Hello,

We are a small firm that builds delivery robots to order for grocers, canteens and campuses. We'd like you to design a four-wheeled sidewalk delivery robot with a lidded hold. We expect to build 40 a year in our own workshop.

It carries 15 kg of shopping or hot meals. The hold must take a box of 350 × 300 × 250 mm, offer at least 35 litres, be insulated, and come out for washing. The loading edge should be no higher than 850 mm. The robot must turn round on a pavement 1.2 m wide and be at most 900 mm long and 750 mm wide. Two people lift it into a van, so 50 kg empty is the limit.

It travels at 6 km/h, for six hours on a charge. Our chargers are 36 V with three-pin GX16 plugs. It must climb and park on wet ramps of 1 in 6, pass over a 100 mm high obstacle between its wheels, and survive both a laden drop off a 100 mm kerb and one wheel striking a kerb at full speed. It works all year in rain, and stands in sun that heats its surfaces to 60 °C.

The lid opens and shuts by itself within 6 seconds, gives way to fingers, and when locked withstands a pull of 500 N. A key must open it when the robot is dead. Bystanders need a stop button, and staff must be able to push a dead robot away.

Our software needs distance pictures across the front, camera views all round, and warning of low obstacles, glass included, at both ends.

Please aim for parts below €10,000 a robot and tooling below €30,000 in all. Customers will ask for changes, so we can't tie up money in tools.

Regards,
Marta, operations

**Design reasoning**

**What the pavement asks**

I size for the brief's limits: 50 kg plus 15 kg is 65 kg, or 638 N.

- Ramp of 1 in 6: 638 × 0.164 = 105 N. With about 15 N of rolling drag, each of four wheels of 160 mm radius needs 5 N m.
- Turn on the spot, friction 0.7: 159 N × 0.7 × 220/347 × 0.16 m = 11.3 N m a wheel, 347 mm being its distance from the robot's centre. This, not the ramp, sizes the drives.
- If all the weight comes on one diagonal, its two wheels need 23 N m each.
- Kerb strike: I allow 2,600 N along one wheel's arm, an estimate still to be tested.

**Choosing how it moves and what it is made of**

| Choice | Taken | Alternative | Why that loses |
|---|---|---|---|
| Driven wheels | four | two, with castors | on half the weight, wet grip of 0.3 gives 0.15 of the weight; the ramp takes 0.164 |
| Steering | skid | steered front wheels | 440 mm wheelbase at 30° lock sweeps over 2 m; the pavement is 1.2 m |
| Motors | geared, in the hubs | direct drive | needs 11 N m from the motor; a 60 mm one gives 0.85 |
| Springing | four swing arms | rigid axles | a 100 mm drop caught in some 10 mm of tyre averages 10 g |
| Shell | vacuum-formed | injection-moulded | the tub's mould alone would exceed the tooling budget |

A low aluminium tray carries battery, power electronics and suspension. The plastic tub above holds the cargo, with small boards beneath it. Wheels stand 440 mm apart lengthwise and 536 mm across, so the tyres turn within 941 mm.

**A drive that fits inside a wheel**

Each motor gives 0.85 N m; through 20:1 at 90% that is 15.3 N m. Controllers limit the peak to 30 N m, below the reducer's 32. At 2,000 rpm the wheel turns at 100 rpm: 6.0 km/h on a 320 mm tyre.

The 42 mm reducer lies inside a hollow 50 mm spindle. Two 50 × 65 × 7 bearings sit evenly about the wheel's middle plane, so a straight load doesn't tilt them, and the reducer carries only torque. At 30 N m its key presses on 20 × 2 mm: 3,750 N / 40 mm² = 94 MPa, reversing. I therefore press a steel hub into the aluminium barrel for the key to bear on.

Inboard, a spring-applied brake of 0.5 N m gives 10 N m at the wheel. Four hold 250 N against the ramp's 105 N, without power.

**Arms that take a kerb**

The 200 mm arms slope at 33° and can rise 9°, which gives 28 mm of wheel travel. The kerb force acts 86 mm outside the pivot plate: 224 N m. Just outside its collar, the 25 mm pin sees 2,600 × 80 = 208 N m, or 137 MPa, so it is 42CrMo4. Its 42 mm collar, clamped with 40 kN, begins to gape at 258 N m. That is a margin of only 15%.

**A lid that opens itself and stays shut**

The hinge shaft lies below the deck, inside the tub. Two swan-neck arms reach up through slots, and the lid's front edge swings down outside. An actuator of 500 N acts at 74 mm or more from the hinge at both ends of travel, giving 37 N m. A 4.2 kg lid with its centre 350 mm away needs 14 N m. The 97 mm of stroke takes 4.8 s at 20 mm/s.

A sensing edge along its front turns the lid back at 15 N. Elsewhere it turns back when the actuator's load rises by 100 N, about 11 N at the latch end. A slip clutch yields to a hand.

The latch's claw hooks the striker so that the pull passes through the claw's own axis; the servo only turns it. At 60 °C the plastic deck grows 546 mm × 40 K × 71 × 10⁻⁶ = 1.55 mm more than the aluminium lid frame, so the latch plate's slot is 20 mm long for an 8 mm tongue. A Bowden cable from a key lock opens the claw by hand.

**Keeping food in and water out**

The lift-out liner measures 390 × 355 mm at its floor and is 287 mm deep, about 43 litres. Foam 15 mm thick covers over half of each wall and lies below the floor. Sponge seals close the lid, liner, tray and hatch. At tray and hatch, sleeves or washers set the gap, so screws can't crush the sponge.

**Pieces for forty a year**

| Pieces | Material | Process | What it asks of the shape |
|---|---|---|---|
| Tray, end walls, battery cradle and door, hatch cover, floor plate, brackets, tower, lid frame, shelf | 5052-H32 | laser, folded where needed; tray welded | constant thickness, open bends |
| Cross members | 6063-T6 | sawn tube | one hole |
| Pivot plates, hinge arms | 6061-T6 | laser, drilled | flat outlines |
| Wheels, swing arms, crank, brake covers, hub caps, spacers | 6061-T6 | turned or milled | tool radii in the windows |
| Motor housings, hub barrels | 6061-T6, anodised | turned | concentric fits |
| Pivot pins, shock posts and studs, hinge shaft, drive hubs | 42CrMo4 | turned; keyways broached | plain or stepped rounds |
| Rotor shafts | C45 | turned, flats milled | stepped round |
| Seal rings | stainless 420 | turned, hardened, ground | plain land |
| Claw, striker, latch brackets | S235, zinc plated | laser, folded where needed | flat outlines |
| Claw pin, pivot caps, spindle nuts | stainless 303 | turned | round |
| Latch and striker plates | stainless 304 | laser | flat |
| Tub, deck, lid shells | ASA | vacuum forming, routing | draft, radii |
| Liner | ABS | vacuum forming, routing | 3° draft |
| Window bezels, sensor bars | PETG | filament printing | may be hollow and undercut |
| Lid posts | ASA | filament printing | flat foot |
| Gaskets, insulation | foam | laser | flat |
| Control board | FR4 | etched, soldered | flat |

Motors, reducers, brakes, bearings, shock absorbers, actuator, servo, batteries, controllers, computer, cameras and tyres are bought.

**Seeing, stopping and wiring**

Three depth cameras cover the front and its corners, four fisheye cameras the surroundings. Eight ultrasonic sensors in bars under the tub's ends find glass.

A stop button stands in each side wall, since a single one would serve only the people on its own side. Either button's first contact cuts all wheel, lid and latch drives. Its second releases the brakes' current, so they close. A sprung key switch opens the brakes from their own small battery, for pushing.

Each motor cable leaves its brake cover in a slack loop and plugs in under the tray, so a drive comes off as a unit. Trunk cables rise into the tub through three sleeved grommets.

**Building and servicing it**

1. Weld the tray; fit the pivot plates, pins and motor controllers.
2. Build each drive on its arm, hang it, then fit shock absorber and wheel.
3. Fit the remaining power electronics, then bolt the tub to the tray from inside.
4. Fit the hinge, bezels, deck with latch, shelf and liner.
5. Fit the lid's lining and frame, then its skin; slide in the battery.

Lifting out the liner and shelf opens the way to the boards and body bolts. Blade fuses are reached through a floor hatch. The battery slides out behind a door with four screws.

**Check against the brief**

- Forty a year: met in the choice of processes; none needs a hard mould.
- Payload 15 kg: met at rest, with about 47 MPa in the shelf when spread; a small heavy load in its middle puts 74 N × 80 mm / 47 mm³ = 126 MPa on the webs between its holes, so a kerb drop of 1.6 g passes the 193 MPa of 5052-H32. The shelf needs ribs or smaller holes, then a test.
- Hold: box fits, 43 litres, lifts out: met. Heat retention: to be tested; the lid has only air between its shells.
- Loading edge: 732 mm, met.
- Length 800 mm, about 875 with the lid open; width 672 mm over the stop buttons: met.
- Turning circle: 941 mm, met in size. In a turn the sloping arms can shift the weight to one diagonal; the 23 N m exceeds the rated 15, though not the 30 N m peak: to be tested on rough concrete.
- Mass: 43 kg was the first estimate, but the pieces as drawn add up to nearly 50 kg, which leaves almost no reserve: to be weighed. Above 50 kg, the solid pivot plates and hinge arms must be lightened.
- Speed: 6.0 km/h at 36 V, and by calculation down to 30 V. A motor that gives 0.85 N m at 7 A makes 0.121 V per rad/s, so 2,000 rpm, or 209 rad/s, takes 25 V, to which the 0.3 A of level ground hardly adds. To be tested laden, on a nearly empty battery.
- Six hours: rolling takes 15 N × 1.67 m/s = 25 W at the wheels, about 33 W with losses; electronics and brakes held open take 73 W. Cells of 5 Ah would give 0.9 × 720 Wh / 106 W = 6.1 h on level ground, of which frost takes about a tenth and leaves 5.5 h. The battery therefore has cells of 5.8 Ah: 0.9 × 835 Wh / 106 W = 7.1 h, or 6.4 h in frost. Whether the 1.1 h over, or 0.4 h in frost, covers ramps and turns is to be tested. Ageing by 15% uses up the 1.1 h.
- Charger: the three-pin GX16 socket fits; the chargers' pin order, and whether they end at the battery's 42 V, must be asked of the buyer.
- Ramp, driving and parked: met by calculation; wet grip of 0.3 gives 189 N against 120 N with drag.
- Obstacle: 119 mm under the arms' wheel ends, met.
- Kerb drop: estimated at 2 kN on a shock absorber rated for 4 kN, with about 2 mm of stroke left; to be tested.
- Kerb strike: 137 MPa in the pin, but a thin clamping margin, which a torque wrench's scatter of about a quarter uses up. The clamping must rise to some 50 kN, and the pin's sharp corner at the collar needs a radius; to be tested.
- Rain and 60 °C: the latch has its clearance; how warm the electronics make the battery in the closed tray has to be worked out; the whole is to be tested.
- Lid time: 4.8 s, and 0.2 s for the latch, of the 6 s allowed: met. Yielding to fingers: to be tested; over the last 6 mm the latch end may press with about 48 N, the lid's weight included, to squeeze the seal.
- Pull of 500 N: claw and pin hold it, with 500 N × 10.5 mm / 37.5 mm³ = 140 MPa in the hook, of S235's 235, and about 65 MPa in the pin; the 3 mm deck between latch and stays is the weak spot, to be tested.
- Key opening: met in travel, as the cable pulls 15 mm and the claw needs 12. The effort is to be tested: the cable also turns the dead servo, and the lid is then lifted against the slip clutch, with about 90 N.
- Stop button: met, with one in each side wall. The second costs about 0.1 kg of the scant mass reserve.
- Pushing when dead: the brakes open; the effort through the gears is to be tested.
- Sensor coverage: to be tested. The ultrasonic sensors look out level at 365 mm, so how low an obstacle they catch must first be worked out from their beam; if too little, the bars must tilt them down.
- Cost: not costed, so both limits stay open until parts and forming moulds are priced. Formed shells, folded sheet and printed bezels serve the tooling aim; bought drive parts and plain sawn, laser-cut and turned pieces serve the price.

design.py (build123d, millimetres) builds the pieces and their assembly, and ends with product, the parts list, where each made piece names the folder of its shop programs. Its other words: bodies: what moves as one, the first standing still; joins: how the copies of a body hold; joints: a tree, each at 0 in the pose drawn; stops: copies that meet at the end of a range; loops: pins that close a linkage; couples: gears, screws, belts and cables; rolls: how it runs on the floor; springs: their two ends; cables: drawn only; order: each copy with the way it comes from, and how far; show: about six seconds of the product at work; along: threaded on before the wire is fixed; bends: pressed aside as the other moves; carries: the load of its use; yearly: how many are made in a year; spec: the ratings, loads, sizes and flows of such a product; drives: what moves each axis; tools: tool points with their payload; unit: two parts of one bought reducer or screw; tolerances: datums, sizes and fits that matter, by piece. Part 1 of 4:

FILE: design.py
"""Four-wheeled sidewalk delivery robot: a formed tub with a powered lid, on a sheet chassis with four sprung, geared hub drives.

The front (depth cameras, hinge) is at +x, the rear (tail lamps, latch, battery door) at -x.
"""

import math
from functools import cache

from build123d import *


# ---- Stance
WHEELBASE, TRACK = 440, 536
TYRE_D, TYRE_W, TREAD_BLOCKS = 320, 57, 36
WHEEL_TURNS = (34, 0, -165, 20)
CORNERS = {"rear right": (-1, -1), "rear left": (-1, 1), "front right": (1, -1), "front left": (1, 1)}
SIDES = (-1, 1)
UP, DOWN, AHEAD, BACK, LEFT, RIGHT = (0, 0, 1), (0, 0, -1), (1, 0, 0), (-1, 0, 0), (0, 1, 0), (0, -1, 0)
TAP_DRILL = {3: 2.5, 4: 3.3, 5: 4.2, 6: 5, 8: 6.8, 10: 8.5, 16: 14.5}
CLEAR = {3: 3.4, 4: 4.5, 5: 5.5, 6: 6.6, 8: 9, 10: 11, 16: 17.5}
COUNTERSINK = {8: 18.1, 10: 22.6}  # for ISO 10642
CLINCH_HOLE = {3: 4.2, 4: 5.4, 5: 6.4, 6: 8.7}
BREAK = 0.3  # on machined edges that a hand meets

# ---- Chassis tray; heights from its underside
TRAY_Z, TRAY_REAR, TRAY_FRONT, TRAY_W, TRAY_H, TRAY_T = 222, -312, 258, 344, 84, 3
TRAY_LIP, CROSS, CROSS_WALL = 30, 30, 2  # top flanges and square cross tubes
GASKET_T, GASKET_GAP, BOND = 3, 2, 0.15  # sponge, free and squeezed; a film of adhesive or sealant
SLEEVE_D, SLEEVE_HOLE = 10, 10.5  # sleeves and washers take the screws' pull past the gaskets
BODY_BOLTS = [(x, side * 154) for x in (-230, -20, 190) for side in SIDES]
DOOR_W, DOOR_H, DOOR_T, DOOR_LAND = 338, 84, 4, 8
LOCK_Z, LOCK_D, LOCK_COLLAR, LOCK_L = TRAY_H - CROSS / 2, 12, 15, 42  # the key lock that frees the lid, through rear wall and cross member
DOOR_SCREWS = [(side * 93, z) for side in SIDES for z in (14, 45)]
BATTERY_L, BATTERY_W, BATTERY_H = 260, 150, 48  # forty 21700 cells in two layers
CRADLE_L, CRADLE_T, CRADLE_FOOT, PAD = 150, 2, 98, (100, 12)
CRADLE_X = TRAY_REAR + BATTERY_L
BATTERY_PLUG, BATTERY_PLUG_Y, PLUG_L, DOCK_L = (36, 14), 50, 9, 16  # blind-mating
DOCK_CONTACTS = {"plus": -12, "minus": 0, "charge": 12}
CRADLE_SCREWS = [(x, side * 89) for x in (-130, -25) for side in SIDES]
PANEL_Z, PANEL = 31, {"Main switch": (-70, 22.3), "Charge socket": (0, 16.2)}  # front wall: y and hole
HATCH_X, HATCH, HATCH_COVER = 205, (58, 152), (78, 204)  # in the floor, before the fuses
HATCH_SCREWS = [(sx * 22, sy * 91) for sx, sy in CORNERS.values()]
WEEP_D, WEEP_HOLES = 3, [(-295, 120), (245, -120)]
DRIVE_SOCKETS = [(sx * 118, sy * 130) for sx, sy in CORNERS.values()]
SOCKET_D, SOCKET_THREAD, SOCKET_H, ANGLED_PLUG = 20, 14, 18, (5, 26, 30)  # M20 x 1; the plug's top and its cable's axis below the tray, and its reach
# Units on the tray's floor: length, width, height, places, tapped feet
TRAY_UNITS = {
    "Motor controller": (80, 50, 22, [(sx * 185, sy * 135) for sx, sy in CORNERS.values()], [(-30, 0), (30, 0)]),
    "Computer": (110, 110, 56, [(45, 0)], [(-42, -42), (42, -42), (42, 42), (-42, 42)]),
    "Converter 12 V": (74, 74, 32, [(30, 108)], [(-28, 0), (28, 0)]),
    "Converter 5 V": (60, 44, 20, [(-38, -125)], [(-22, 0), (22, 0)]),
    "Contactor": (44, 56, 36, [(35, -117)], [(0, -21), (0, 21)]),
    "Bus block": (40, 72, 24, [(140, 58)], [(0, -28), (0, 28)]),
    "Fuse holder": (40, 56, 24, [(140, -52)], [(0, -21), (0, 21)]),
    "Battery dock": (DOCK_L, 44, 35, [(CRADLE_X + 1 + DOCK_L / 2, BATTERY_PLUG_Y)], [(0, -14), (0, 14)]),
}
FUSES, FUSE_OUT = {"Fuse holder": ((30, 9), [0]), "Bus block": ((5, 19), [-27, -13, 1, 15])}, 12  # MAXI and ATO blades toward the hatch: size and y

# ---- Suspension
ARM_L, ARM_DROP, ARM_T, ARM_END_R = 200, 33, 20, 24
ARM_TRAVEL = (-5, 9)  # degrees of droop, and of bump until the brake cover is just under the tray
ARM_POCKET, ARM_RIM = 16, 8  # on the inner side
PIVOT_X = WHEELBASE / 2 - ARM_L * math.cos(math.radians(ARM_DROP))
PIVOT_Z = TYRE_D / 2 + ARM_L * math.sin(math.radians(ARM_DROP))
PIVOT_D, PIVOT_HEAD_D, PIVOT_HEAD_T, PIVOT_FLOAT = 25, 46, 3, 0.2
COLLAR_D, COLLAR_T, PIN_PILOT, STEM_D, STEM_PITCH, STEM_L = 42, 6, 20, 16, 2, 34  # the pivot pin's seat on its plate
SPIGOT_D, SPIGOT_L, PIVOT_THREAD, STEM_WASHER = 18, 3, 19, (17, 30, 3)  # the cap's seat and its M8 in the pin; ISO 7089
BUSH_OD, BUSH_FLANGE_D, BUSH_FLANGE = 28, 35, 1.5  # flanged composite bush 25 x 28 x 11.5
PLATE_L, PLATE_T, EAR_R, EAR_ROOT = 224, 10, 14, 26  # each ear's gusset starts so high
PLATE_SCREWS = [(side * 92, z) for side in SIDES for z in (19, 63)]
SHOCK_X, SHOCK_Z, SHOCK_ON_ARM = 126, 292, 65  # upper eye; lower eye from the wheel's axis
SHOCK_EYE, SHOCK_STAND, EYE_BORE, BUMPER_L = 12, 8, 10, 20  # eye's width, and its distance from the arm; bump stop
POST_FOOT_D, POST_D, STUD_D, STUD_FLATS, SHOCK_THREAD = 28, 18, 20, 17, 17  # both on M10
CLIP_GROOVE_D, CLIP_GROOVE_W = 9.6, 1.1  # DIN 471 10 x 1

# ---- Hub drive; z runs outward from the wheel's middle plane, x toward the arm's pivot
ARM_IN = TRAY_W / 2 + PLATE_T + BUSH_FLANGE - TRACK / 2
ARM_OUT = ARM_IN + ARM_T
BARREL_D, BARREL_END, HUB_CAP_D = 82, 66, 32
RIM_D, BEAD_D, RIM_BORE, RIM_W, RIM_FLANGE = 218, 203, 190, 36, 3  # bead seat to ETRTO 57-203
WELL_D, WELL_W = 196, 18  # takes the tyre's bead while it is levered on
SPOKES, SPOKE_W, FORK_AT, FORK_W, FORK_ANGLE, SPOKE_BACK, SPOKE_FACE = 5, 14, 67, 5.5, 45, 2, 15
FLUTE_W, FLUTE_DEEP, FLUTE_FROM, FLUTE_TO, WINDOW_R = 5, 3, 48, 75, 3.2
VALVE_D, VALVE_STEM, VALVE_Z = 8.5, 7.7, -4  # the rim's hole for a Schrader valve (ISO 4570 8V1), and that valve's stem
BOSS_IN, BOSS_OUT, BARREL_PCD = -26, 19, 73
SPINDLE_D, SPINDLE_END, SPINDLE_WALL, SEAL_D, SEAL_OD, SEAL_W = 50, 38, 6, 55, 70, 8
WHEEL_BEARING_OD, WHEEL_BEARING_W, BEARING_SPAN, RING_CLEAR = 65, 7, 32, 61  # two 6810
WHEEL_SEAT_D = WHEEL_BEARING_OD - 0.035  # the middle of 65 P6: the outer rings turn under the load, in aluminium
NUT_D, NUT_L, NUT_PITCH, THREAD_END, NUT_SLOT = 58.5, 11, 1.5, 26, (6, 3)  # spindle nut M50 x 1.5
REDUCER_D, REDUCER_L, REDUCER_PILOT, REDUCER_PCD, RATIO = 42, 50, 28, 35, 20
OUTPUT_D, OUTPUT_END, KEY_W, KEY_L, KEY_SUNK, BARREL_FLOOR = 14, 62, 5, 25, 3, 44  # key to DIN 6885
DRIVE_HUB_D, DRIVE_HUB_L, DRIVE_HUB_END, DRIVE_HUB_TIGHT = 26, 25, 61, 0.08  # its press fit holds 50 N m or more up to 60 C
REDUCER_FACE = SPINDLE_END - SPINDLE_WALL
STATOR_D, STATOR_L, STATOR_SEAT, STATOR_BORE, WINDING_H, MAGNET_BORE = 60, 18, -37.5, 43, 4.5, 33
HOUSING_END, HOUSING_PILOT, HOUSING_PCD, HOUSING_SUNK = -27, 63, 71, (9, 5.5)  # the screws' heads lie in the arm
ROTOR_D, ROTOR_END_D, ROTOR_BEARING_OD, ROTOR_BEARING_W = 10, 8, 26, 8  # two 6000
ROTOR_TAIL, ROTOR_NOSE, FLAT = ARM_IN - 30.5, -7, 1
BRAKE_D, BRAKE_L, BRAKE_PCD, ENCODER_T = 46, 24, 38, 2
COVER_D, COVER_L, COVER_WALL, COVER_FLANGE, COVER_END, COVER_PCD = 62, 50, 2, 3, 5, 72
HOUSING_THREAD, BRAKE_THREAD, COVER_THREAD, WHEEL_THREAD, PILOT_DEEP = 17, 11, 11, 12, 2
LEAD_HOLE_X, LEAD_HOLE_D, COVER_GLAND_X = 26, 6, 19
GLAND_D, GLAND_H, GLAND_THREAD = 16, 23, 8  # M16 x 1.5

# ---- Tub; heights from its underside
TUB_Z = TRAY_Z + TRAY_H + GASKET_GAP
TUB_L, TUB_W, TUB_H, END_R, CORNER_R, TUB_DRAFT, SHELL = 780, 596, 418, 760, 110, 1.5, 3
SILL_Z, SILL_R = 77, 18
NECK_L, NECK_W, NECK_R, CREASE_R, DRAFT, NECK_BEVEL = 610, 364, 10, 8, 3, 33
BELLY_FOOT, BELLY_SLOPE, ARCH_R, ARCH_Z, ARCH_EDGE = 178, 38, 112, -23, 8
CORNER_Y = TUB_W / 2 - CORNER_R
CORNER_X = TUB_L / 2 - END_R + math.sqrt((END_R - CORNER_R) ** 2 - CORNER_Y**2)
WINDOW_Z, LENS_Z, BEZEL_LAP, BEZEL_PLAY = 344, 376, 10, 0.3
STOP_X, BRAKE_KEY_X, SWITCH_HOLE, STOP_DEEP, SWITCH_DEEP = -195, -60, 22.5, 47, 40  # at lens height: a stop button in each side wall, and the brake switch in the left
STRIP_X, CORNER_WINDOW_X, CORNER_WINDOW_Y = -236, 258, 128
MIDDLE_WINDOW_Y = 78
DEPTH_CAMERA, DEPTH_SCREWS, DEPTH_ANGLE, DEPTH_SUNK = (124, 29, 26), 95, 47, 22
DEPTH_PLUG_X, DEPTH_PLUG, DEPTH_SLOT = -28, (22, 10, 16), (26, 14)  # an angled USB-C plug with its locking screws
LAMP, LAMP_R, LAMP_SCREWS, LAMP_ANGLE, LAMP_SUNK = (88, 20, 10), 3, 60, 12.5, 7
LAMP_FRAME, LAMP_FRAME_DEEP = (104, 36, 4), 2
EYE_BOSS, EYE_D, EYE_BOARD, EYE_SCREWS, EYE_DEEP = (40, 40, 9), 14, 32, 26, 13
REAR_EYE_ANGLE, FRONT_EYE_ANGLE = 58, 12
BAR_X, BAR_Y, BAR_BACK, BAR_H, BAR_T, BAR_R, BAR_END_R = 332, 206, 255, 36, 16, 30, 12
SONAR_D, SONAR_L, SONAR_Y, SONAR_TAGS, SONAR_HOLE = 14, 9, 70, 4, 6  # the hole passes a JST ZH plug
BAR_SCREWS = [(BAR_X - BAR_T / 2, 30), (BAR_X - BAR_T / 2, 140), (BAR_BACK + 20, BAR_Y - 7)]
TRUNKS, TRUNK_D, GROMMET_H, SILL_HOLE = [(-42, -15), (152, 0), (-235, 0)], 25, 20, 5
DRAINS = [(x, side * 171) for x in (-270, 0, 230) for side in SIDES]  # outside the tray's gasket, for what drips in at the latch or with the lid open

# ---- Inside the tub
FLOOR_REAR, FLOOR_FRONT, FLOOR_W, FLOOR_T = -285, 245, 330, 2
FLOOR_Z = TUB_Z + SHELL
BOARD_L, BOARD_W, BOARD_T, BOARD_X, STANDOFF_H = 120, 120, 1.6, -135, 8
BOARD_HOLES = [(x, side * 55) for x in (-55, 0, 55) for side in SIDES]
# Units on standoffs: length, width, height, place, pitch of the two ears
FLOOR_UNITS = {"Router": (90, 66, 24, (55, 65), 104), "USB hub": (110, 44, 20, (45, -70), 124), "Inertial unit": (28, 28, 12, (20, -5), 42), "Sonar controller": (90, 50, 16, (-115, -105), 104),
               "Brake battery": (90, 72, 24, (-115, 105), 104)}
# Plugs: width, thickness, and how far they stand out
SMALL, POWER, MOTOR_PLUG, USB, RJ45 = (10, 9, 10), (16, 9, 14), (26, 10, 18), (16, 8, 30), (14, 12, 30)
PLUG_IN = 7
# Keyed sockets of the bought units: the plug, the way it looks, and its place across that face
SOCKETS = {
    "Motor controller": {"motor": (MOTOR_PLUG, UP, 0, -8), "power": (POWER, UP, 0, 15), **{side: (SMALL, UP, side * 28, 15) for side in SIDES}},
    "Computer": {"power": (SMALL, BACK, 15, 20), "CAN": (SMALL, RIGHT, 35, 20), "USB": (USB, AHEAD, -9, 18), "Ethernet": (RJ45, AHEAD, 9, 18)},
    "Converter 12 V": {"plus": (POWER, UP, 24, -22), "minus": (POWER, UP, 24, 0), "board": (SMALL, UP, -24, -26), "router": (SMALL, UP, -24, -10), "computer": (SMALL, UP, -24, 6), "5 V": (SMALL, UP, 0, -26)},
    "Converter 5 V": {"in": (SMALL, UP, -12, 10), "out": (SMALL, UP, 12, 10)},
    "Contactor": {"in": (POWER, UP, 11, 0), "out": (POWER, UP, 11, 18), "tap": (POWER, UP, -11, 18), "coil": (SMALL, UP, -11, 0)},
    "Bus block": {label: (POWER, UP, x, y) for label, (x, y) in zip((0, 2, "plus", "minus", 1, 3, "return"), ((-10, -27), (10, -27), (10, -9), (-10, -9), (-10, 9), (10, 9), (-10, 27)))},
    "Fuse holder": {"in": (POWER, UP, -9, 12), "out": (POWER, UP, -9, -12)},
    "Battery dock": {},
    "Router": {"power": (SMALL, UP, -30, -15), "Ethernet": (RJ45, UP, 30, -18), -1: (SMALL, UP, 30, 5), 1: (SMALL, UP, 30, 22)},
    "USB hub": {k: (USB, UP, x, y) for k, (x, y) in enumerate((x, y) for y in (-11, 11) for x in (-44, -22, 0, 22, 44))},
    "Inertial unit": {"data": (SMALL, UP, 0, 0)},
    "Brake battery": {"power": (POWER, UP, 24, 0)},
    "Sonar controller": {"data": (SMALL, UP, 0, 12), **{(sx, sy, k): (SMALL, UP, sx * x, sy * 12) for sx, sy in CORNERS.values() for k, x in enumerate((35, 18))}},
}
# The control board's plugs, from its middle
BOARD_PLUGS = {
    "power": (50, 29), "CAN": (50, 15), "stop": (50, 3), "coil": (50, -8), "inertial": (50, -22), "actuator": (39, -22), "position": (34, -53), "edge": (16, -53), "sonar": (-26, -53), "right stop": (-40, -53), "right brake stop": (-12, -53),
    ("lamp", -1): (-50, -28), "servo": (-50, -10), "claw": (-50, 8), "striker": (-50, 22), ("lamp", 1): (-50, 36),
    "reserve": (42, 53), "key": (28, 53), "brake stop": (12, 53), **{("brake", k): (-44 + 11 * k, 53) for k in range(4)},
}
PILLARS, PILLAR_H = [(x, side * 125) for x in (-200, 70) for side in SIDES], 100
SHELF_L, SHELF_W, SHELF_T, FOAM_T, FOAM_PANEL = 420, 380, 2, 15, (300, 215)
SHELF_Z = FLOOR_Z + FLOOR_T + PILLAR_H

# ---- Deck and liner; heights from the deck's top
RIM_GAP = 3  # between the tub's edge and the deck
DECK_Z = TUB_Z + TUB_H + RIM_GAP + SHELL
DECK_LIP, DECK_OVER, DECK_R, MOUTH_R = 20, 6, 8, 6
BAY_X, BAY_L, BAY_W, BAY_R = -68, 459, 424, 35
DECK_SCREWS, DECK_HOLE = [(sx * 130, sy * 262) for sx, sy in CORNERS.values()], 6.6  # wide, for the scatter of two formed pieces
LINER_T, LINER_FLANGE, LINER_R, LINER_CORNER, LINER_SUNK = 2.5, 12, 20, 25, 12
LINER_H = DECK_Z - LINER_SUNK - (SHELF_Z + SHELF_T + FOAM_T)
LINER_SEAL_D, LINER_SEAL_TAIL, LINER_SEAL_BITE = 10, (5, 3.5), 2.5  # a bulb between the flange's edge and the deck's mouth, which may be formed 0.75 off
LINER_GAP = LINER_SEAL_D - LINER_SEAL_BITE - (DECK_LIP - LINER_SUNK - LINER_T / 2) * math.tan(math.radians(DRAFT))  # from the mouth's lower edge, whose draft widens it at the seal
FINGER_D, FINGER_Y, FINGER_Z, FINGER_DEEP = 25, 130, LINER_H - 28, 14  # in the rear wall, clear of the latch
BRACKET_T, BRACKET_LEG, STAY_Y, STAY_W, STAY_HOLE = 2, 45, 75, 40, 13
ARM_SLOT = (268, 122, 13)  # middle, length and width of the hinge arms' slots
WIPER, WIPER_NOTCH, WIPER_BITE = (140, 16), (231, 284), 0.3  # half of a slot's cover, and where the arm's neck passes it
SEAM_X, SEAM_Y, SEAM_W, SEAM_DEEP = 175, 208, 2, 0.8  # the edges of the panel round the hinge, as grooves from outside the lid's seal to the nose
ANTENNAS = [(215, side * 195) for side in SIDES]

# ---- Lid; heights from its lower edge
LID_Z, LID_OVER, LID_RIM, LID_RISE, LID_EDGE_R, LID_SQUARENESS = 743, 10, 26, 50, 8, 0.92
SKIN_T, LINING_Z, LINING_T = 2, 4, 2
DISH, DISH_DEEP, DISH_SLOPE, DIMPLE_D = (458, 420, 55), LINING_Z, 50, 20  # the lining's middle panel stands down to the level of the rim; its screws lie in dimples
FRAME_REAR, FRAME_FRONT, FRAME_W, FRAME_H, FRAME_T = -366, 280, 270, 23, 2
LID_POSTS, LID_POST_D = [(sx * 130, sy * 105) for sx, sy in CORNERS.values()], 22
REAR_POSTS = [(-325, side * 105) for side in SIDES]
FRONT_POSTS = [(235, side * 245) for side in SIDES]  # with the lid fully open, a short driver has 150 over the deck
LID_SEAL_W, LID_SEAL_H, LID_SEAL_OUT = 12, 20, 6  # it bridges the 11 that the rim needs to swing over the deck, and so stands below the rim
RELIEF_X, RELIEF_IN, RELIEF_H, RELIEF_R, RELIEF_SLOPE = 286, 7, 20, 22, 25  # finger room in the lining, where it swings over the deck's nose
EDGE_W, EDGE_H, EDGE_IN, EDGE_END = 7, 8, 5, 250  # the sensing edge, between that room and the rim
EDGE_LEAD_D, EDGE_LEAD_HOLE, EDGE_LEAD_X = 2.5, 5, 303
LID_OPEN, LID_MOST = 14, 65  # degrees from shut: as drawn, and fully open

# ---- Hinge and its drive
HINGE_X, HINGE_Z, SHAFT_D, SHAFT_PLAY, HUB_R, CROSS_PIN = 350, 650, 15, 0.04, 14, 6
CRANK_L, CRANK_W, CRANK_GAP, CRANK_END_R, CRANK_ANGLE = 90, 28, 21, 9, 206
NECK_IN, NECK_OUT, HINGE_ARM_T, HINGE_ARM_Y, TOE_END, TOE_H, HEEL_END = 111, 135, 10, 121, -150, 10, -68
HINGE_ARM_SCREWS = (-140, -84)
TOWER_X, TOWER_W, TOWER_T, TOWER_FLANGE, TOWER_HOLE_X = 215, 194, 3, 28, -17
TOWER_Z = FLOOR_Z + FLOOR_T
TOWER_H = DECK_Z - SHELL - TOWER_Z
TOWER_STUDS, TOWER_TOP_SCREWS = (-76, -54, 54, 76), (-32, 32)
UNIT_BOLTS, UNIT_L, UNIT_D, UNIT_FOOT, UNIT_BODY, UNIT_W = 53, 67, 42, 6.5, 13, 18.5  # KFL002
ACTUATOR_X, ACTUATOR_Z, ACTUATOR_IN, ACTUATOR_STROKE, ACTUATOR_PIN = 252, 403, 205, 100, 6
FOOT_H, FOOT_SCREWS = 58, [(31, -20), (31, 20)]

# ---- Latch
LATCH_X, LATCH_PLATE, LATCH_PLATE_T, LATCH_T = -348, (46, 84), 1.5, 3
LATCH_SCREWS = [(sx * 13, sy * 32) for sx, sy in CORNERS.values()]
CLAW_DROP, CLAW_IN, CLAW_OUT, CLAW_T, CLAW_SWING = 40, 25.5, 33, 4, 40
CLAW_BORE, CLAW_TIGHT, CLAW_COLLAR, CLAW_PIN, CLAW_PIN_L, CLAW_FLOAT = 8, 0.04, 11, 6, 5, 0.8  # the pin's press seat, collar and two journals
SERVO_DROP, HORN_L, HORN_T, HORN_GAP, HORN_PIN = 30, 15, 4, 1, 4  # the servo's axis lies under the claw's
TAIL_SLOT, TAIL_R = (14.5, 18), 6.5  # radii between which the horn's pin runs in the claw's tail
RELEASE_R, RELEASE_ANGLE, RELEASE_SLOT, RELEASE_X, RELEASE_DROP = 20, 190, 4, -16, 78  # the pull wire's eye in the shut claw, and its sheath's seat
STRIKER_T, STRIKER_W, STRIKER_PLATE, STRIKER_PLATE_T, STRIKER_SCREWS = 8, 36, (40, 60), 4, [(0, -13), (0, 13)]
TONGUE_W, TONGUE_WINDOW, TONGUE_BAR, TONGUE_PLAY = 14, (8, 11.5), 5, 1.5
TONGUE_SLOT = (20, 16)  # long for the arc that the tongue comes in on, and for the deck, which grows more in the heat than the lid's frame
SERVO_LEG, PIN_LEG = -18, 9  # outer face of the servo's bracket, inner face of the pin's
SERVO_EARS = [(x, y) for x in (-34.85, 14.65) for y in (-5, 5)]  # standard servo, 49.5 x 10


# ======== Sketch and feature helpers


def sin(degrees):
    return math.sin(math.radians(degrees))


def cos(degrees):
    return math.cos(math.radians(degrees))


def tan(degrees):
    return math.tan(math.radians(degrees))


def polar(radius, angle):
    return radius * cos(angle), radius * sin(angle)


def bolt_circle(pcd, count, start=0):
    return [polar(pcd / 2, start + k * 360 / count) for k in range(count)]


def outline(points, plane=Plane.XY, radius=0):
    """A closed outline of straight sides, its corners rounded to the radius."""
    with BuildSketch(plane) as sketch:
        with BuildLine():
            Polyline(*points, close=True)
        make_face()
        if radius:
            fillet(sketch.vertices(), radius)
    return sketch.sketch


def half_section(points):
    """Points (radius, z), to be revolved about z."""
    return outline(points, Plane.XZ)


def ring_section(bore, outside, z0, z1, edge=0):
    """The half section of a ring or disc, its outer edges chamfered."""
    r = outside / 2
    rim = [(r - edge, z0), (r, z0 + edge), (r, z1 - edge), (r - edge, z1)] if edge else [(r, z0), (r, z1)]
    return half_section([(bore / 2, z0), *rim, (bore / 2, z1)])


def panel(length, width, radius=0, at=((0, 0),), plane=Plane.XY):
    """Rectangles about the given middles."""
    with BuildSketch(plane) as sketch:
        with Locations(*at):
            RectangleRounded(length, width, radius) if radius else Rectangle(length, width)
    return sketch.sketch


def discs(d, at=((0, 0),), plane=Plane.XY):
    with BuildSketch(plane) as sketch:
        with Locations(*at):
            Circle(d / 2)
    return sketch.sketch


def oblong(length, width, plane=Plane.XY):
    with BuildSketch(plane) as sketch:
        SlotOverall(length, width)
    return sketch.sketch


def hexagon(across_flats, z=0):
    with BuildSketch(Plane.XY.offset(z)) as sketch:
        RegularPolygon(across_flats / 2, 6, major_radius=False)
    return sketch.sketch


def lever(r0, r1, length):
    """Two circles on x, joined by their tangents."""
    slant = math.degrees(math.acos((r0 - r1) / length))
    (x0, y0), (x1, y1) = polar(r0, slant), polar(r1, slant)
    with BuildSketch() as sketch:
        with BuildLine():
            ThreePointArc((x0, y0), (-r0, 0), (x0, -y0))
            Line((x0, -y0), (length + x1, -y1))
            ThreePointArc((length + x1, -y1), (length + r1, 0), (length + x1, y1))
            Line((length + x1, y1), (x0, y0))
        make_face()
    return sketch.sketch


def folded(points, t, plane):
    """The section of a bent sheet that lies to the left of the points; each bend's inside radius is one thickness."""
    points = [Vector(p) for p in points]
    left = [Vector(0, 0, 1).cross(b - a).normalized() for a, b in zip(points, points[1:])]
    pairs = list(zip([left[0], *left], [*left, left[-1]]))
    other = [p + (a + b) * (t / (1 + a.dot(b))) for p, (a, b) in zip(points, pairs)]
    with BuildSketch(plane) as sketch:
        with BuildLine():
            Polyline(*points, *other[::-1], close=True)
        make_face()
        for p, q, (a, b) in list(zip(points, other, pairs))[1:-1]:
            inside, outside = (q, p) if a.cross(b).Z > 0 else (p, q)
            fillet(sketch.vertices().sort_by_distance(inside)[0], t)
            fillet(sketch.vertices().sort_by_distance(outside)[0], 2 * t)
    return sketch.sketch


def make_ring(bore, outside, width, edge=0):
    """A bearing ring, sleeve, pin or stud, standing on z = 0."""
    with BuildPart() as ring:
        revolve(ring_section(bore, outside, 0, width, edge), Axis.Z)
    return ring.part


def cut_through(sketch, reach=700):
    extrude(sketch, reach, both=True, mode=Mode.SUBTRACT)


def holes(d, at, plane=Plane.XY, depth=None):
    """Holes into the part being built, from the plane against its normal; right through if no depth is given."""
    if depth:
        extrude(discs(d, at, plane), depth, dir=-plane.z_dir, mode=Mode.SUBTRACT)
    else:
        cut_through(discs(d, at, plane))


def tapped(d, at, plane, depth):
    """Blind threads; the tap drill goes half a diameter and 1 mm deeper."""
    holes(d, at, plane, depth)
    holes(TAP_DRILL[d], at, plane, depth + d / 2 + 1)


def level(z):
    return Plane.XY.offset(z)


def underside(z):
    """A face at that height that looks down; its y is the piece's -y."""
    return Plane((0, 0, z), x_dir=(1, 0, 0), z_dir=(0, 0, -1))


def drafted(sketch, height, angle):
    """The level sketch drawn upward, its walls leaning out by the angle."""
    with BuildPart() as block:
        extrude(sketch, height, dir=(0, 0, 1))
        draft(block.faces().filter_by(lambda f: abs(f.normal_at().Z) < 0.5), level(sketch.vertices()[0].Z), -angle)
    return block.part


def plan(inset, z):
    """The body seen from above: straight sides, bowed ends, round corners; so far inside the tub's top edge."""
    y = TUB_W / 2 - inset
    x = TUB_L / 2 - END_R + math.sqrt((END_R - inset) ** 2 - y**2)
    with BuildSketch(level(z)) as sketch:
        with BuildLine():
            for side in SIDES:
                Line((-x, side * y), (x, side * y))
                ThreePointArc((side * x, -y), (side * (TUB_L / 2 - inset), 0), (side * x, y))
        make_face()
        fillet(sketch.vertices(), CORNER_R - inset)
    return sketch.sketch


def bay(grow, z):
    """The cargo opening, grown all round."""
    return panel(BAY_L + 2 * grow, BAY_W + 2 * grow, BAY_R + grow, plane=level(z))


# ======== Chassis


def tray_unit_feet():
    return [(x + dx, y + dy) for *_, places, feet in TRAY_UNITS.values() for x, y in places for dx, dy in feet]


def make_tray():
    y = TRAY_W / 2
    section = [(TRAY_LIP - y, TRAY_H), (-y, TRAY_H), (-y, 0), (y, 0), (y, TRAY_H), (y - TRAY_LIP, TRAY_H)]
    with BuildPart() as tray:
        extrude(folded(section, TRAY_T, Plane.YZ.offset(TRAY_REAR)), TRAY_FRONT - TRAY_REAR, dir=(1, 0, 0))
        holes(CLINCH_HOLE[6], BODY_BOLTS, level(TRAY_H), TRAY_T)
        holes(CLEAR[6], PLATE_SCREWS, Plane.XZ)
        holes(CLEAR[STEM_D], [(side * PIVOT_X, PIVOT_Z - TRAY_Z) for side in SIDES], Plane.XZ)
        holes(CLEAR[4], tray_unit_feet() + [(CRADLE_X + x, y) for x, y in CRADLE_SCREWS], level(TRAY_T), TRAY_T)
        holes(SOCKET_D + 0.3, DRIVE_SOCKETS, level(TRAY_T), TRAY_T)
        extrude(panel(*HATCH, 8, [(HATCH_X, 0)]), TRAY_T, mode=Mode.SUBTRACT)
        holes(CLINCH_HOLE[5], [(HATCH_X + x, y) for x, y in HATCH_SCREWS], level(TRAY_T), TRAY_T)
        holes(WEEP_D, WEEP_HOLES, level(TRAY_T), TRAY_T)
    return tray.part


def end_wall():
    """The tray's inside section, with a tongue between its flanges."""
    with BuildSketch() as sketch:
        with Locations((0, TRAY_H / 2)):
            RectangleRounded(TRAY_W - 2 * TRAY_T, TRAY_H - 2 * TRAY_T, TRAY_T)
        with Locations((0, TRAY_H - TRAY_T)):
            Rectangle(TRAY_W - 2 * TRAY_LIP, 2 * TRAY_T)
    return sketch.sketch


def make_rear_wall():
    with BuildPart() as wall:
        extrude(end_wall(), TRAY_T)
        cut_through(panel(BATTERY_W + 4, 2 * (BATTERY_H + TRAY_T + 2), 3))  # battery opening
        holes(CLINCH_HOLE[5], DOOR_SCREWS)
        holes(LOCK_D + 0.3, [(0, LOCK_Z)])
    return wall.part


def make_front_wall():
    with BuildPart() as wall:
        extrude(end_wall(), TRAY_T)
        for y, d in PANEL.values():
            holes(d, [(y, PANEL_Z)])
    return wall.part


def make_cross_member():
    """Its cross hole vents it for welding, and at the rear takes the release lock."""
    with BuildPart() as tube:
        with BuildSketch():
            Rectangle(CROSS, CROSS)
            Rectangle(CROSS - 2 * CROSS_WALL, CROSS - 2 * CROSS_WALL, mode=Mode.SUBTRACT)
        extrude(amount=TRAY_W / 2 - TRAY_LIP, both=True)
        holes(LOCK_D + 0.5, [(0, 0)], Plane.YZ)
    return tube.part


def make_battery_door():
    with BuildPart() as door:
        extrude(panel(DOOR_W, DOOR_H, 6, [(0, DOOR_H / 2)]), DOOR_T)
        holes(CLEAR[5], DOOR_SCREWS)
        holes(LOCK_COLLAR + 2, [(0, LOCK_Z)])
    return door.part


def make_hatch_cover():
    with BuildPart() as cover:
        extrude(panel(*HATCH_COVER, 10), DOOR_T)
        holes(CLEAR[5], HATCH_SCREWS)
    return cover.part


def make_hatch_gasket():
    with BuildPart() as gasket:
        extrude(panel(*[size + 2 * DOOR_LAND for size in HATCH], 8 + DOOR_LAND), GASKET_T)
        cut_through(panel(*HATCH, 8))
    return gasket.part


def make_door_gasket():
    """A frame round the opening, whose sides also press the battery into its dock."""
    top = TRAY_T + BATTERY_H + 2
    with BuildPart() as gasket:
        extrude(panel(BATTERY_W + 4 + 2 * DOOR_LAND, top + DOOR_LAND, 3, [(0, (top + DOOR_LAND) / 2)]), GASKET_T)
        cut_through(panel(BATTERY_W - 2 * DOOR_LAND, top - 5, 3, [(0, (top + 5) / 2)]))
    return gasket.part


def make_tray_gasket():
    length, middle = TRAY_FRONT - TRAY_REAR, [((TRAY_FRONT + TRAY_REAR) / 2, 0)]
    with BuildPart() as gasket:
        extrude(panel(length - 6, TRAY_W - 12, 6, middle), GASKET_T)
        cut_through(panel(length - 2 * CROSS, TRAY_W - 2 * TRAY_LIP, 3, middle))
        holes(SLEEVE_D, BODY_BOLTS)
    return gasket.part


def make_battery_cradle():
    """A hat over the battery, with a tab at x = 0 that it slides up to."""
    y, z, t = BATTERY_W / 2 + GASKET_GAP, BATTERY_H + GASKET_GAP, CRADLE_T
    with BuildPart() as cradle:
        extrude(folded([(-CRADLE_FOOT, 0), (-y, 0), (-y, z), (y, z), (y, 0), (CRADLE_FOOT, 0)], t, Plane.YZ.offset(-CRADLE_L)), CRADLE_L - 6, dir=(1, 0, 0))
        extrude(folded([(-8, z), (0, z), (0, z - 22)], t, Plane.XZ), 25, both=True)
        holes(CLINCH_HOLE[4], CRADLE_SCREWS)
    return cradle.part


def make_battery_pad():
    with BuildPart() as pad:
        extrude(panel(*PAD, 5), GASKET_T)
    return pad.part


# ======== Suspension


def make_pivot_plate():
    """x along the robot, y up from the tray's underside, z outward."""
    pivots = [(side * PIVOT_X, PIVOT_Z - TRAY_Z) for side in SIDES]
    ears = [(side * SHOCK_X, SHOCK_Z - TRAY_Z) for side in SIDES]
    half = [(PLATE_L / 2, 0), (PLATE_L / 2, EAR_ROOT), (SHOCK_X + EAR_R, TRAY_H - 1.5 * EAR_R), (SHOCK_X + EAR_R, TRAY_H)]
    with BuildPart() as plate:
        extrude(outline([*half, *[(-x, y) for x, y in half[::-1]]], radius=8), PLATE_T)
        holes(PIN_PILOT, pivots)
        holes(6, PLATE_SCREWS)
        with Locations(underside(0)), Locations(*[(x, -y) for x, y in ears]):
            CounterSinkHole(CLEAR[10] / 2, COUNTERSINK[10] / 2, counter_sink_angle=90)
    return plate.part


PIN_TOP, PIN_R, PILOT_R, PILOT_END = COLLAR_T + ARM_T + 2 * BUSH_FLANGE + PIVOT_FLOAT, PIVOT_D / 2 - 0.03, PIN_PILOT / 2 - 0.03, 1 - PLATE_T
PIN_JOURNAL = [(PIN_R - 0.8, PIN_TOP), (PIN_R, PIN_TOP - 0.8), (PIN_R, COLLAR_T), (COLLAR_D / 2 - 0.5, COLLAR_T), (COLLAR_D / 2, COLLAR_T - 0.5)]
PIN_STEM = [(STEM_D / 2 - 1.5, -STEM_L), (STEM_D / 2, 1.5 - STEM_L), (STEM_D / 2, PILOT_END), (PILOT_R - 0.8, PILOT_END), (PILOT_R, PILOT_END + 0.8), (PILOT_R, 0), (COLLAR_D / 2, 0)]
PIN_RECESS = [(SPIGOT_D / 2 + 0.3, PIN_TOP), (SPIGOT_D / 2, PIN_TOP - 0.3), (SPIGOT_D / 2, PIN_TOP - SPIGOT_L - 0.5)]
STEM_RELIEF = (STEM_D - 3, PILOT_END - 4, PILOT_END)  # DIN 76


def make_pivot_pin():
    with BuildPart() as pin:
        revolve(half_section([(0, -STEM_L), *PIN_STEM, *PIN_JOURNAL[::-1], *PIN_RECESS, (0, PIN_RECESS[-1][1])]), Axis.Z)
        revolve(ring_section(STEM_RELIEF[0], PIN_PILOT, *STEM_RELIEF[1:]), Axis.Z, mode=Mode.SUBTRACT)
        tapped(8, [(0, 0)], level(PIN_TOP), PIVOT_THREAD)
    return pin.part


PIVOT_CAP = [(SPIGOT_D / 2 - 0.55, -SPIGOT_L), (SPIGOT_D / 2 - 0.05, 0.5 - SPIGOT_L), (SPIGOT_D / 2 - 0.05, 0), (PIVOT_HEAD_D / 2, 0), (PIVOT_HEAD_D / 2, PIVOT_HEAD_T - 1), (PIVOT_HEAD_D / 2 - 1, PIVOT_HEAD_T)]
CAP_SINK = [(COUNTERSINK[8] / 2, PIVOT_HEAD_T), (CLEAR[8] / 2, PIVOT_HEAD_T - (COUNTERSINK[8] - CLEAR[8]) / 2)]


def make_pivot_cap():
    """It seats on the pin's end, so that the pin alone sets the arm's end float. Its screw goes in from outside, so that a drive comes off while the body stays on."""
    with BuildPart() as cap:
        revolve(half_section([(CLEAR[8] / 2, -SPIGOT_L), *PIVOT_CAP, *CAP_SINK]), Axis.Z)
    return cap.part


POST_L, EYE_PIN_R, EYE_PIN_L = BUSH_FLANGE + ARM_T + SHOCK_STAND, EYE_BORE / 2 - 0.025, SHOCK_EYE + CLIP_GROOVE_W + 2


def eye_pin(shoulder):
    """The pin that a shock absorber's eye turns on, from its tip to its shoulder."""
    return [(EYE_PIN_R - 0.5, shoulder + EYE_PIN_L), (EYE_PIN_R, shoulder + EYE_PIN_L - 0.5), (EYE_PIN_R, shoulder)]


def eye_clip_groove(shoulder):
    return CLIP_GROOVE_D, shoulder + SHOCK_EYE, shoulder + SHOCK_EYE + CLIP_GROOVE_W


SHOCK_POST = [*eye_pin(POST_L), (POST_D / 2, POST_L), (POST_FOOT_D / 2, 4), (POST_FOOT_D / 2, 0)]
STUD_COLLAR, STUD_THREAD, STUD_RELIEF = [*eye_pin(SHOCK_STAND), (STUD_D / 2, SHOCK_STAND), (STUD_D / 2, 0)], [(4, -SHOCK_THREAD), (5, 1 - SHOCK_THREAD), (5, 0)], (7.7, -2.5, 0)


def make_shock_post():
    with BuildPart() as post:
        revolve(half_section([(0, POST_L + EYE_PIN_L), *SHOCK_POST, (0, 0)]), Axis.Z)
        groove, z0, z1 = eye_clip_groove(POST_L)
        revolve(ring_section(groove, POST_D, z0, z1), Axis.Z, mode=Mode.SUBTRACT)
        tapped(10, [(0, 0)], underside(0), SHOCK_THREAD)
    return post.part


def make_shock_stud():
    with BuildPart() as stud:
        revolve(half_section([(0, SHOCK_STAND + EYE_PIN_L), *STUD_COLLAR, *STUD_THREAD[::-1], (0, -SHOCK_THREAD)]), Axis.Z)
        for groove, z0, z1 in (eye_clip_groove(SHOCK_STAND), STUD_RELIEF):
            revolve(ring_section(groove, STUD_D, z0, z1), Axis.Z, mode=Mode.SUBTRACT)
        cut_through(panel(STUD_D, 4, at=[(0, side * (STUD_FLATS / 2 + 2)) for side in SIDES]))
    return stud.part


HOUSING_SCREWS = bolt_circle(HOUSING_PCD, 6, 30)
BRAKE_SCREWS = bolt_circle(BRAKE_PCD, 3, 60)
COVER_SCREWS = bolt_circle(COVER_PCD, 3, 60)
REDUCER_SCREWS = bolt_circle(REDUCER_PCD, 4, 45)
BARREL_SCREWS = bolt_circle(BARREL_PCD, SPOKES)
COLLAR_ROOM, ARM_BOSS = COLLAR_D + 2, ARM_T + COLLAR_T


def arm_pocket():
    with BuildSketch() as sketch:
        add(lever(BARREL_D / 2 - ARM_RIM, ARM_END_R - ARM_RIM, ARM_L))
        Circle(SHOCK_ON_ARM + 12, mode=Mode.SUBTRACT)
        with Locations((ARM_L, 0)):
            Circle(COLLAR_ROOM / 2 + ARM_RIM, mode=Mode.SUBTRACT)
        fillet(sketch.vertices(), 5.5)
    return sketch.sketch


def make_swing_arm():
    """The wheel's axis is z, the inner face z = 0. The arm is the motor's end shield as well."""
    with BuildPart() as arm:
        extrude(lever(BARREL_D / 2, ARM_END_R, ARM_L), ARM_T)
        extrude(discs(PIVOT_HEAD_D, [(ARM_L, 0)]), ARM_BOSS)
        extrude(arm_pocket(), ARM_POCKET, dir=(0, 0, 1), mode=Mode.SUBTRACT)
        holes(BUSH_OD, [(ARM_L, 0)])
        holes(COLLAR_ROOM, [(ARM_L, 0)], underside(0), COLLAR_T)
        holes(ROTOR_BEARING_OD, [(0, 0)], underside(0), 2 * ROTOR_BEARING_W)
        holes(ROTOR_BEARING_OD - 5, [(0, 0)])
        holes(HOUSING_PILOT, [(0, 0)], level(ARM_T), PILOT_DEEP)
        holes(CLEAR[5], HOUSING_SCREWS)
        holes(HOUSING_SUNK[0], HOUSING_SCREWS, underside(0), HOUSING_SUNK[1])
        tapped(4, COVER_SCREWS, underside(0), COVER_THREAD)
        holes(LEAD_HOLE_D, [(LEAD_HOLE_X, 0)])
        tapped(3, BRAKE_SCREWS, underside(0), BRAKE_THREAD)
        holes(10, [(SHOCK_ON_ARM, 0)])  # M10 right through
    return arm.part


# ======== Hub drive

HOUSING_OUTSIDE = [
    (HOUSING_PILOT / 2 - 0.42, ARM_OUT - 1.8), (HOUSING_PILOT / 2 - 0.02, ARM_OUT - 1.4), (HOUSING_PILOT / 2 - 0.02, ARM_OUT), (BARREL_D / 2, ARM_OUT),
    (BARREL_D / 2, HOUSING_END - 1), (BARREL_D / 2 - 1, HOUSING_END), (SPINDLE_D / 2, HOUSING_END),
    (SPINDLE_D / 2, THREAD_END - 1.2), (SPINDLE_D / 2 - 1.2, THREAD_END), (SPINDLE_D / 2 - 1.2, SPINDLE_END - 0.5), (SPINDLE_D / 2 - 1.7, SPINDLE_END),
]
HOUSING_INSIDE = [
    (STATOR_D / 2 + 0.5, ARM_OUT - 1.8), (STATOR_D / 2 + 0.03, ARM_OUT - 1.3), (STATOR_D / 2 + 0.03, STATOR_SEAT), (STATOR_D / 2 - 1.3, STATOR_SEAT), (STATOR_D / 2 - 1.3, STATOR_SEAT + WINDING_H + 1),
    (REDUCER_D / 2 + 0.8, STATOR_SEAT + WINDING_H + 1), (REDUCER_D / 2 + 0.3, STATOR_SEAT + WINDING_H + 1.5), (REDUCER_D / 2 + 0.3, REDUCER_FACE), (REDUCER_PILOT / 2, REDUCER_FACE),
]
THREAD_RELIEF = (SPINDLE_D - 2.4, BEARING_SPAN / 2 - 0.5, BEARING_SPAN / 2 + 2)


def make_motor_housing():
    """The motor's can, and the hollow spindle that holds the reducer and carries the wheel."""
    with BuildPart() as housing:
        revolve(half_section([*HOUSING_OUTSIDE, (REDUCER_PILOT / 2, SPINDLE_END), *HOUSING_INSIDE[::-1]]), Axis.Z)
        revolve(ring_section(THREAD_RELIEF[0], SPINDLE_D + 2, *THREAD_RELIEF[1:]), Axis.Z, mode=Mode.SUBTRACT)
        tapped(5, HOUSING_SCREWS, underside(ARM_OUT), HOUSING_THREAD)
        holes(CLEAR[4], REDUCER_SCREWS, level(SPINDLE_END), SPINDLE_WALL)
    return housing.part


SEAL_RING_L, SEAL_RING_BORE = -BEARING_SPAN / 2 - HOUSING_END, SPINDLE_D + 0.06
SEAL_LAND = [(SEAL_D / 2 - 0.6, SEAL_RING_L), (SEAL_D / 2, SEAL_RING_L - 1.5), (SEAL_D / 2, 0)]


def make_seal_ring():
    """The hardened and ground land of the wheel's seal. Retaining compound seals it on the spindle, and the spindle nut clamps it behind the bearings."""
    r = SEAL_RING_BORE / 2
    with BuildPart() as ring:
        revolve(half_section([(r, SEAL_RING_L), *SEAL_LAND, (r + 0.6, 0), (r, 0.6)]), Axis.Z)
    return ring.part


ROTOR_SHOULDER, MAGNET_SEAT, MAGNET_END = ARM_IN + 2 * ROTOR_BEARING_W, STATOR_SEAT + 2, STATOR_SEAT - STATOR_L - 2
ROTOR_TAIL_SIDE = [
    (ROTOR_END_D / 2 - 0.5, ROTOR_TAIL), (ROTOR_END_D / 2, ROTOR_TAIL + 0.5), (ROTOR_END_D / 2, ARM_IN - 3), (ROTOR_D / 2 - 0.4, ARM_IN - 3), (ROTOR_D / 2, ARM_IN - 2.6), (ROTOR_D / 2, ROTOR_SHOULDER),
    (6.5, ROTOR_SHOULDER), (6.5, MAGNET_END), (MAGNET_BORE / 2 - 0.53, MAGNET_END), (MAGNET_BORE / 2 - 0.03, MAGNET_END + 0.5), (MAGNET_BORE / 2 - 0.03, MAGNET_SEAT), (17.5, MAGNET_SEAT), (17.5, MAGNET_SEAT + 2.5),
]
ROTOR_NOSE_SIDE = [(ROTOR_END_D / 2 - 0.5, ROTOR_NOSE), (ROTOR_END_D / 2, ROTOR_NOSE - 0.5), (ROTOR_END_D / 2, ROTOR_NOSE - 13), (6.5, ROTOR_NOSE - 13), (6.5, MAGNET_SEAT + 2.5)]
ROTOR_CLIP_GROOVE = (CLIP_GROOVE_D, ARM_IN - CLIP_GROOVE_W, ARM_IN)
ROTOR_FLATS = [(ROTOR_TAIL, ARM_IN - 4), (ROTOR_NOSE - 12, ROTOR_NOSE)]  # for brake and encoder, and for the reducer


def make_rotor_shaft():
    with BuildPart() as shaft:
        revolve(half_section([(0, ROTOR_TAIL), *ROTOR_TAIL_SIDE, *ROTOR_NOSE_SIDE[::-1], (0, ROTOR_NOSE)]), Axis.Z)
        revolve(ring_section(ROTOR_CLIP_GROOVE[0], ROTOR_D + 2, *ROTOR_CLIP_GROOVE[1:]), Axis.Z, mode=Mode.SUBTRACT)
        for z0, z1 in ROTOR_FLATS:
            extrude(panel(2 * FLAT, ROTOR_END_D, at=[(ROTOR_END_D / 2, 0)], plane=level(z0)), z1 - z0, mode=Mode.SUBTRACT)
    return shaft.part


COVER_RIM = [(BARREL_D / 2 - BREAK, COVER_FLANGE), (BARREL_D / 2, COVER_FLANGE - BREAK), (BARREL_D / 2, BREAK), (BARREL_D / 2 - BREAK, 0)]
COVER_OUTSIDE = [(COVER_D / 2 - 2, COVER_L), (COVER_D / 2, COVER_L - 2), (COVER_D / 2, COVER_FLANGE), *COVER_RIM]
COVER_INSIDE = [(COVER_D / 2 - COVER_WALL + 0.5, 0), (COVER_D / 2 - COVER_WALL, 0.5), (COVER_D / 2 - COVER_WALL, COVER_L - COVER_END)]


def make_brake_cover():
    with BuildPart() as cover:
        revolve(half_section([(0, COVER_L), *COVER_OUTSIDE, *COVER_INSIDE, (0, COVER_L - COVER_END)]), Axis.Z)
        holes(CLEAR[4], COVER_SCREWS)
        holes(GLAND_D, [(COVER_GLAND_X, 0)])  # M16 x 1.5 for the gland
    return cover.part

def spoke_windows():
    """The openings between five forked spokes, and those in their forks."""
    reach, across = 40, FORK_W / sin(FORK_ANGLE)
    tip = (FORK_AT + reach, SPOKE_W / 2 + reach * tan(FORK_ANGLE))
    half = [(BARREL_D / 4, SPOKE_W / 2), (FORK_AT, SPOKE_W / 2), tip, (tip[0] + across, tip[1])]
    crotch = (FORK_AT + across - SPOKE_W / 2 / tan(FORK_ANGLE), 0)
    spoke = outline([*[(x, -y) for x, y in half], crotch, *half[::-1]])
    with BuildSketch() as sketch:
        Circle(RIM_BORE / 2 - 1)
        Circle(BARREL_D / 2 + 2, mode=Mode.SUBTRACT)
        with PolarLocations(0, SPOKES):
            add(spoke, mode=Mode.SUBTRACT)
        corners = [v for face in sketch.faces() for v in face.vertices() if len({e.geom_type for e in face.edges() if e.distance_to(v) < 1e-6}) > 1 or BARREL_D / 2 + 3 < math.hypot(v.X, v.Y) < RIM_BORE / 2 - 2]
        fillet(corners, WINDOW_R)
    return sketch.sketch


WHEEL_BORE = [(WHEEL_SEAT_D / 2 + 0.5, BOSS_OUT), (WHEEL_SEAT_D / 2, BOSS_OUT - 0.5), (WHEEL_SEAT_D / 2, -BEARING_SPAN / 2), (RING_CLEAR / 2, -BEARING_SPAN / 2), (RING_CLEAR / 2, BOSS_IN + SEAL_W)]
WHEEL_SEAL_SEAT = [(SEAL_OD / 2 + 0.5, BOSS_IN), (SEAL_OD / 2, BOSS_IN + 1), (SEAL_OD / 2, BOSS_IN + SEAL_W)]
RIM_SIDE = [(RIM_D / 2 - 1, RIM_W / 2), (RIM_D / 2, RIM_W / 2 - 1), (RIM_D / 2, RIM_W / 2 - RIM_FLANGE), (BEAD_D / 2, RIM_W / 2 - RIM_FLANGE)]
VALVE_ANGLE = 180 / SPOKES


def make_wheel():
    z, boss = RIM_W / 2, BARREL_D / 2
    with BuildPart() as wheel:
        revolve(half_section([*WHEEL_BORE[::-1], (boss, BOSS_OUT), (boss, z), *RIM_SIDE, *[(x, -y) for x, y in RIM_SIDE[::-1]], (boss, -z), (boss, BOSS_IN), *WHEEL_SEAL_SEAT]), Axis.Z)
        revolve(ring_section(WELL_D, RIM_D, -WELL_W / 2, WELL_W / 2), Axis.Z, mode=Mode.SUBTRACT)
        revolve(ring_section(BARREL_D, RIM_BORE, SPOKE_FACE, z), Axis.Z, mode=Mode.SUBTRACT)
        revolve(ring_section(BARREL_D, RIM_BORE, -z, SPOKE_BACK), Axis.Z, mode=Mode.SUBTRACT)
        cut_through(spoke_windows())
        with BuildSketch(level(SPOKE_FACE)):  # a flute parts each spoke into two ribs
            with PolarLocations((FLUTE_FROM + FLUTE_TO) / 2, SPOKES):
                SlotCenterToCenter(FLUTE_TO - FLUTE_FROM, FLUTE_W)
        extrude(amount=-FLUTE_DEEP, mode=Mode.SUBTRACT)
        tapped(4, BARREL_SCREWS, level(BOSS_OUT), WHEEL_THREAD)
        holes(VALVE_D, [(0, 0)], Plane((*polar(BEAD_D / 2, VALVE_ANGLE), VALVE_Z), z_dir=(*polar(1, VALVE_ANGLE), 0)), 8)
    return wheel.part


BARREL_SPIGOT = [(WHEEL_SEAT_D / 2 - 0.43, BEARING_SPAN / 2), (WHEEL_SEAT_D / 2 - 0.03, BEARING_SPAN / 2 + 0.4), (WHEEL_SEAT_D / 2 - 0.03, BOSS_OUT),
                 (BARREL_D / 2 - BREAK, BOSS_OUT), (BARREL_D / 2, BOSS_OUT + BREAK)]
BARREL_NOSE = [(BARREL_D / 2 - 0.6, BARREL_END), (BARREL_D / 2, BARREL_END - 0.6)]
CAP_SEAT, BARREL_SINK, BARREL_COUNTERBORE, KEYWAY_TO = 3, 22, 7.4, OUTPUT_D / 2 + 2.3
BARREL_RELIEF = (38, RING_CLEAR - 1, BARREL_FLOOR, BARREL_END - 8)
HUB_SEAT = [(DRIVE_HUB_D / 2 + 0.5, BARREL_FLOOR), (DRIVE_HUB_D / 2, BARREL_FLOOR + 0.5), (DRIVE_HUB_D / 2, DRIVE_HUB_END), (DRIVE_HUB_D / 2 - 3, DRIVE_HUB_END)]


def make_hub_barrel():
    """Takes the reducer's torque from the drive hub to the wheel, and holds the outer rings of its bearings."""
    cap_seat = [(HUB_CAP_D / 2, BARREL_END), (HUB_CAP_D / 2, BARREL_END - CAP_SEAT), (HUB_SEAT[-1][0], BARREL_END - CAP_SEAT)]
    with BuildPart() as barrel:
        revolve(half_section([*BARREL_SPIGOT, *BARREL_NOSE[::-1], *cap_seat, *HUB_SEAT[::-1], (RING_CLEAR / 2, BARREL_FLOOR), (RING_CLEAR / 2, BEARING_SPAN / 2)]), Axis.Z)
        revolve(ring_section(*BARREL_RELIEF), Axis.Z, mode=Mode.SUBTRACT)
        holes(CLEAR[4], BARREL_SCREWS)
        holes(BARREL_COUNTERBORE, BARREL_SCREWS, level(BARREL_END), BARREL_SINK)
    return barrel.part


def make_drive_hub():
    """Steel for the key to bear on, pressed into the barrel."""
    with BuildPart() as hub:
        revolve(ring_section(OUTPUT_D, DRIVE_HUB_D + DRIVE_HUB_TIGHT, 0, DRIVE_HUB_L, 0.5), Axis.Z)
        cut_through(panel(KEYWAY_TO, KEY_W, at=[(KEYWAY_TO / 2, 0)]))
    return hub.part


def make_spindle_nut():
    """Clamps the wheel bearings' inner rings; a castle socket engages the four slots in its face."""
    with BuildPart() as nut:
        revolve(ring_section(SPINDLE_D, NUT_D, 0, NUT_L, 0.5), Axis.Z)
        with Locations((0, 0, NUT_L)), PolarLocations(NUT_D / 2, 4):
            Box(NUT_D - SPINDLE_D + 4, NUT_SLOT[0], 2 * NUT_SLOT[1], mode=Mode.SUBTRACT)
    return nut.part


# Bore, outside, length and chamfer
SPACER_L = BEARING_SPAN - 2 * WHEEL_BEARING_W
HUB_CAP = (0, HUB_CAP_D + 0.08, CAP_SEAT + 1.5, 0.6)  # press fit
INNER_SPACER = (SPINDLE_D + 0.2, 54.5, SPACER_L, 0.3)
OUTER_SPACER = (60.5, WHEEL_BEARING_OD - 0.2, SPACER_L, 0.3)


def make_hub_cap():
    return make_ring(*HUB_CAP)


def make_inner_spacer():
    return make_ring(*INNER_SPACER)


def make_outer_spacer():
    return make_ring(*OUTER_SPACER)


# ======== Tub, deck and liner


def wall_inset(z):
    return (TUB_H - z) * tan(TUB_DRAFT)


def walls(inset, z0, z1):
    """The solid that the tub's upright walls bound, so far inside their outer face."""
    return drafted(plan(inset + wall_inset(z0), z0), z1 - z0, TUB_DRAFT)


@cache
def tub_form(inset, top):
    """The tub's outside, or with an inset the room in it: upper body, neck, and the belly between the wheel arches."""
    with BuildPart() as upper:
        add(walls(inset, SILL_Z + inset, top))
        fillet(upper.edges().group_by(Axis.Z)[0], SILL_R - inset)
    with BuildPart() as neck:
        add(drafted(panel(NECK_L - 2 * inset, NECK_W - 2 * inset, plane=level(inset)), SILL_Z + 20, DRAFT))
        split(bisect_by=Plane((TRAY_FRONT, 0, 0), z_dir=(-sin(NECK_BEVEL), 0, cos(NECK_BEVEL))).offset(inset))
        fillet(neck.edges().filter_by(lambda e: e.center().Z < SILL_Z), NECK_R - inset)
    y = TUB_W / 2 - wall_inset(SILL_Z) - 1.5
    half = [(BELLY_FOOT, 1), (y, 1 + (y - BELLY_FOOT) * tan(BELLY_SLOPE)), (y, SILL_Z + 35)]
    with BuildPart() as belly:
        with BuildSketch(Plane.YZ):
            add(outline([*half, *[(-y, z) for y, z in half[::-1]]]))
            if inset:
                offset(amount=-inset, kind=Kind.INTERSECTION)
        extrude(amount=WHEELBASE / 2 - 20, both=True)
        holes(2 * (ARCH_R + inset), [(side * WHEELBASE / 2, ARCH_Z) for side in SIDES], Plane.XZ)
        fillet(belly.edges().filter_by(GeomType.ELLIPSE), ARCH_EDGE - inset)
    with BuildPart() as form:
        add([upper.part, belly.part])
        add(neck.part)
        fillet(form.edges(Select.NEW).filter_by(lambda e: e.center().Z > NECK_R), CREASE_R + inset)  # where the neck leaves sill and belly
    return form.part


def notches(grow=0):
    """Seen from above, the fields in which the tub's rim is notched: lamp strip, right half; right corner window; middle window."""
    far = TUB_L / 2 + 20
    fields = [(-far, STRIP_X + grow, -far, 0), (CORNER_WINDOW_X - grow, far, -far, grow - CORNER_WINDOW_Y), (CORNER_WINDOW_X, far, -MIDDLE_WINDOW_Y - grow, MIDDLE_WINDOW_Y + grow)]
    return [panel(x1 - x0, y1 - y0, at=[((x0 + x1) / 2, (y0 + y1) / 2)]) for x0, x1, y0, y1 in fields]


def sonar_places():
    """Middle of each sensor's face in a bar, and the angle at which it looks out."""
    x, y = polar(BAR_R, 45)
    return [((BAR_X, SONAR_Y), 0), ((BAR_X - BAR_R + x, BAR_Y - BAR_R + y), 45)]


SONAR_LEADS = [(x - (SONAR_L + SONAR_TAGS / 2) * cos(a), y - (SONAR_L + SONAR_TAGS / 2) * sin(a)) for (x, y), a in sonar_places()]
SWITCH_SEATS = [Plane((x, side * (TUB_W / 2 - wall_inset(LENS_Z)), LENS_Z), x_dir=AHEAD, z_dir=(0, side * cos(TUB_DRAFT), -sin(TUB_DRAFT))) for x, side in ((STOP_X, 1), (BRAKE_KEY_X, 1), (STOP_X, -1))]
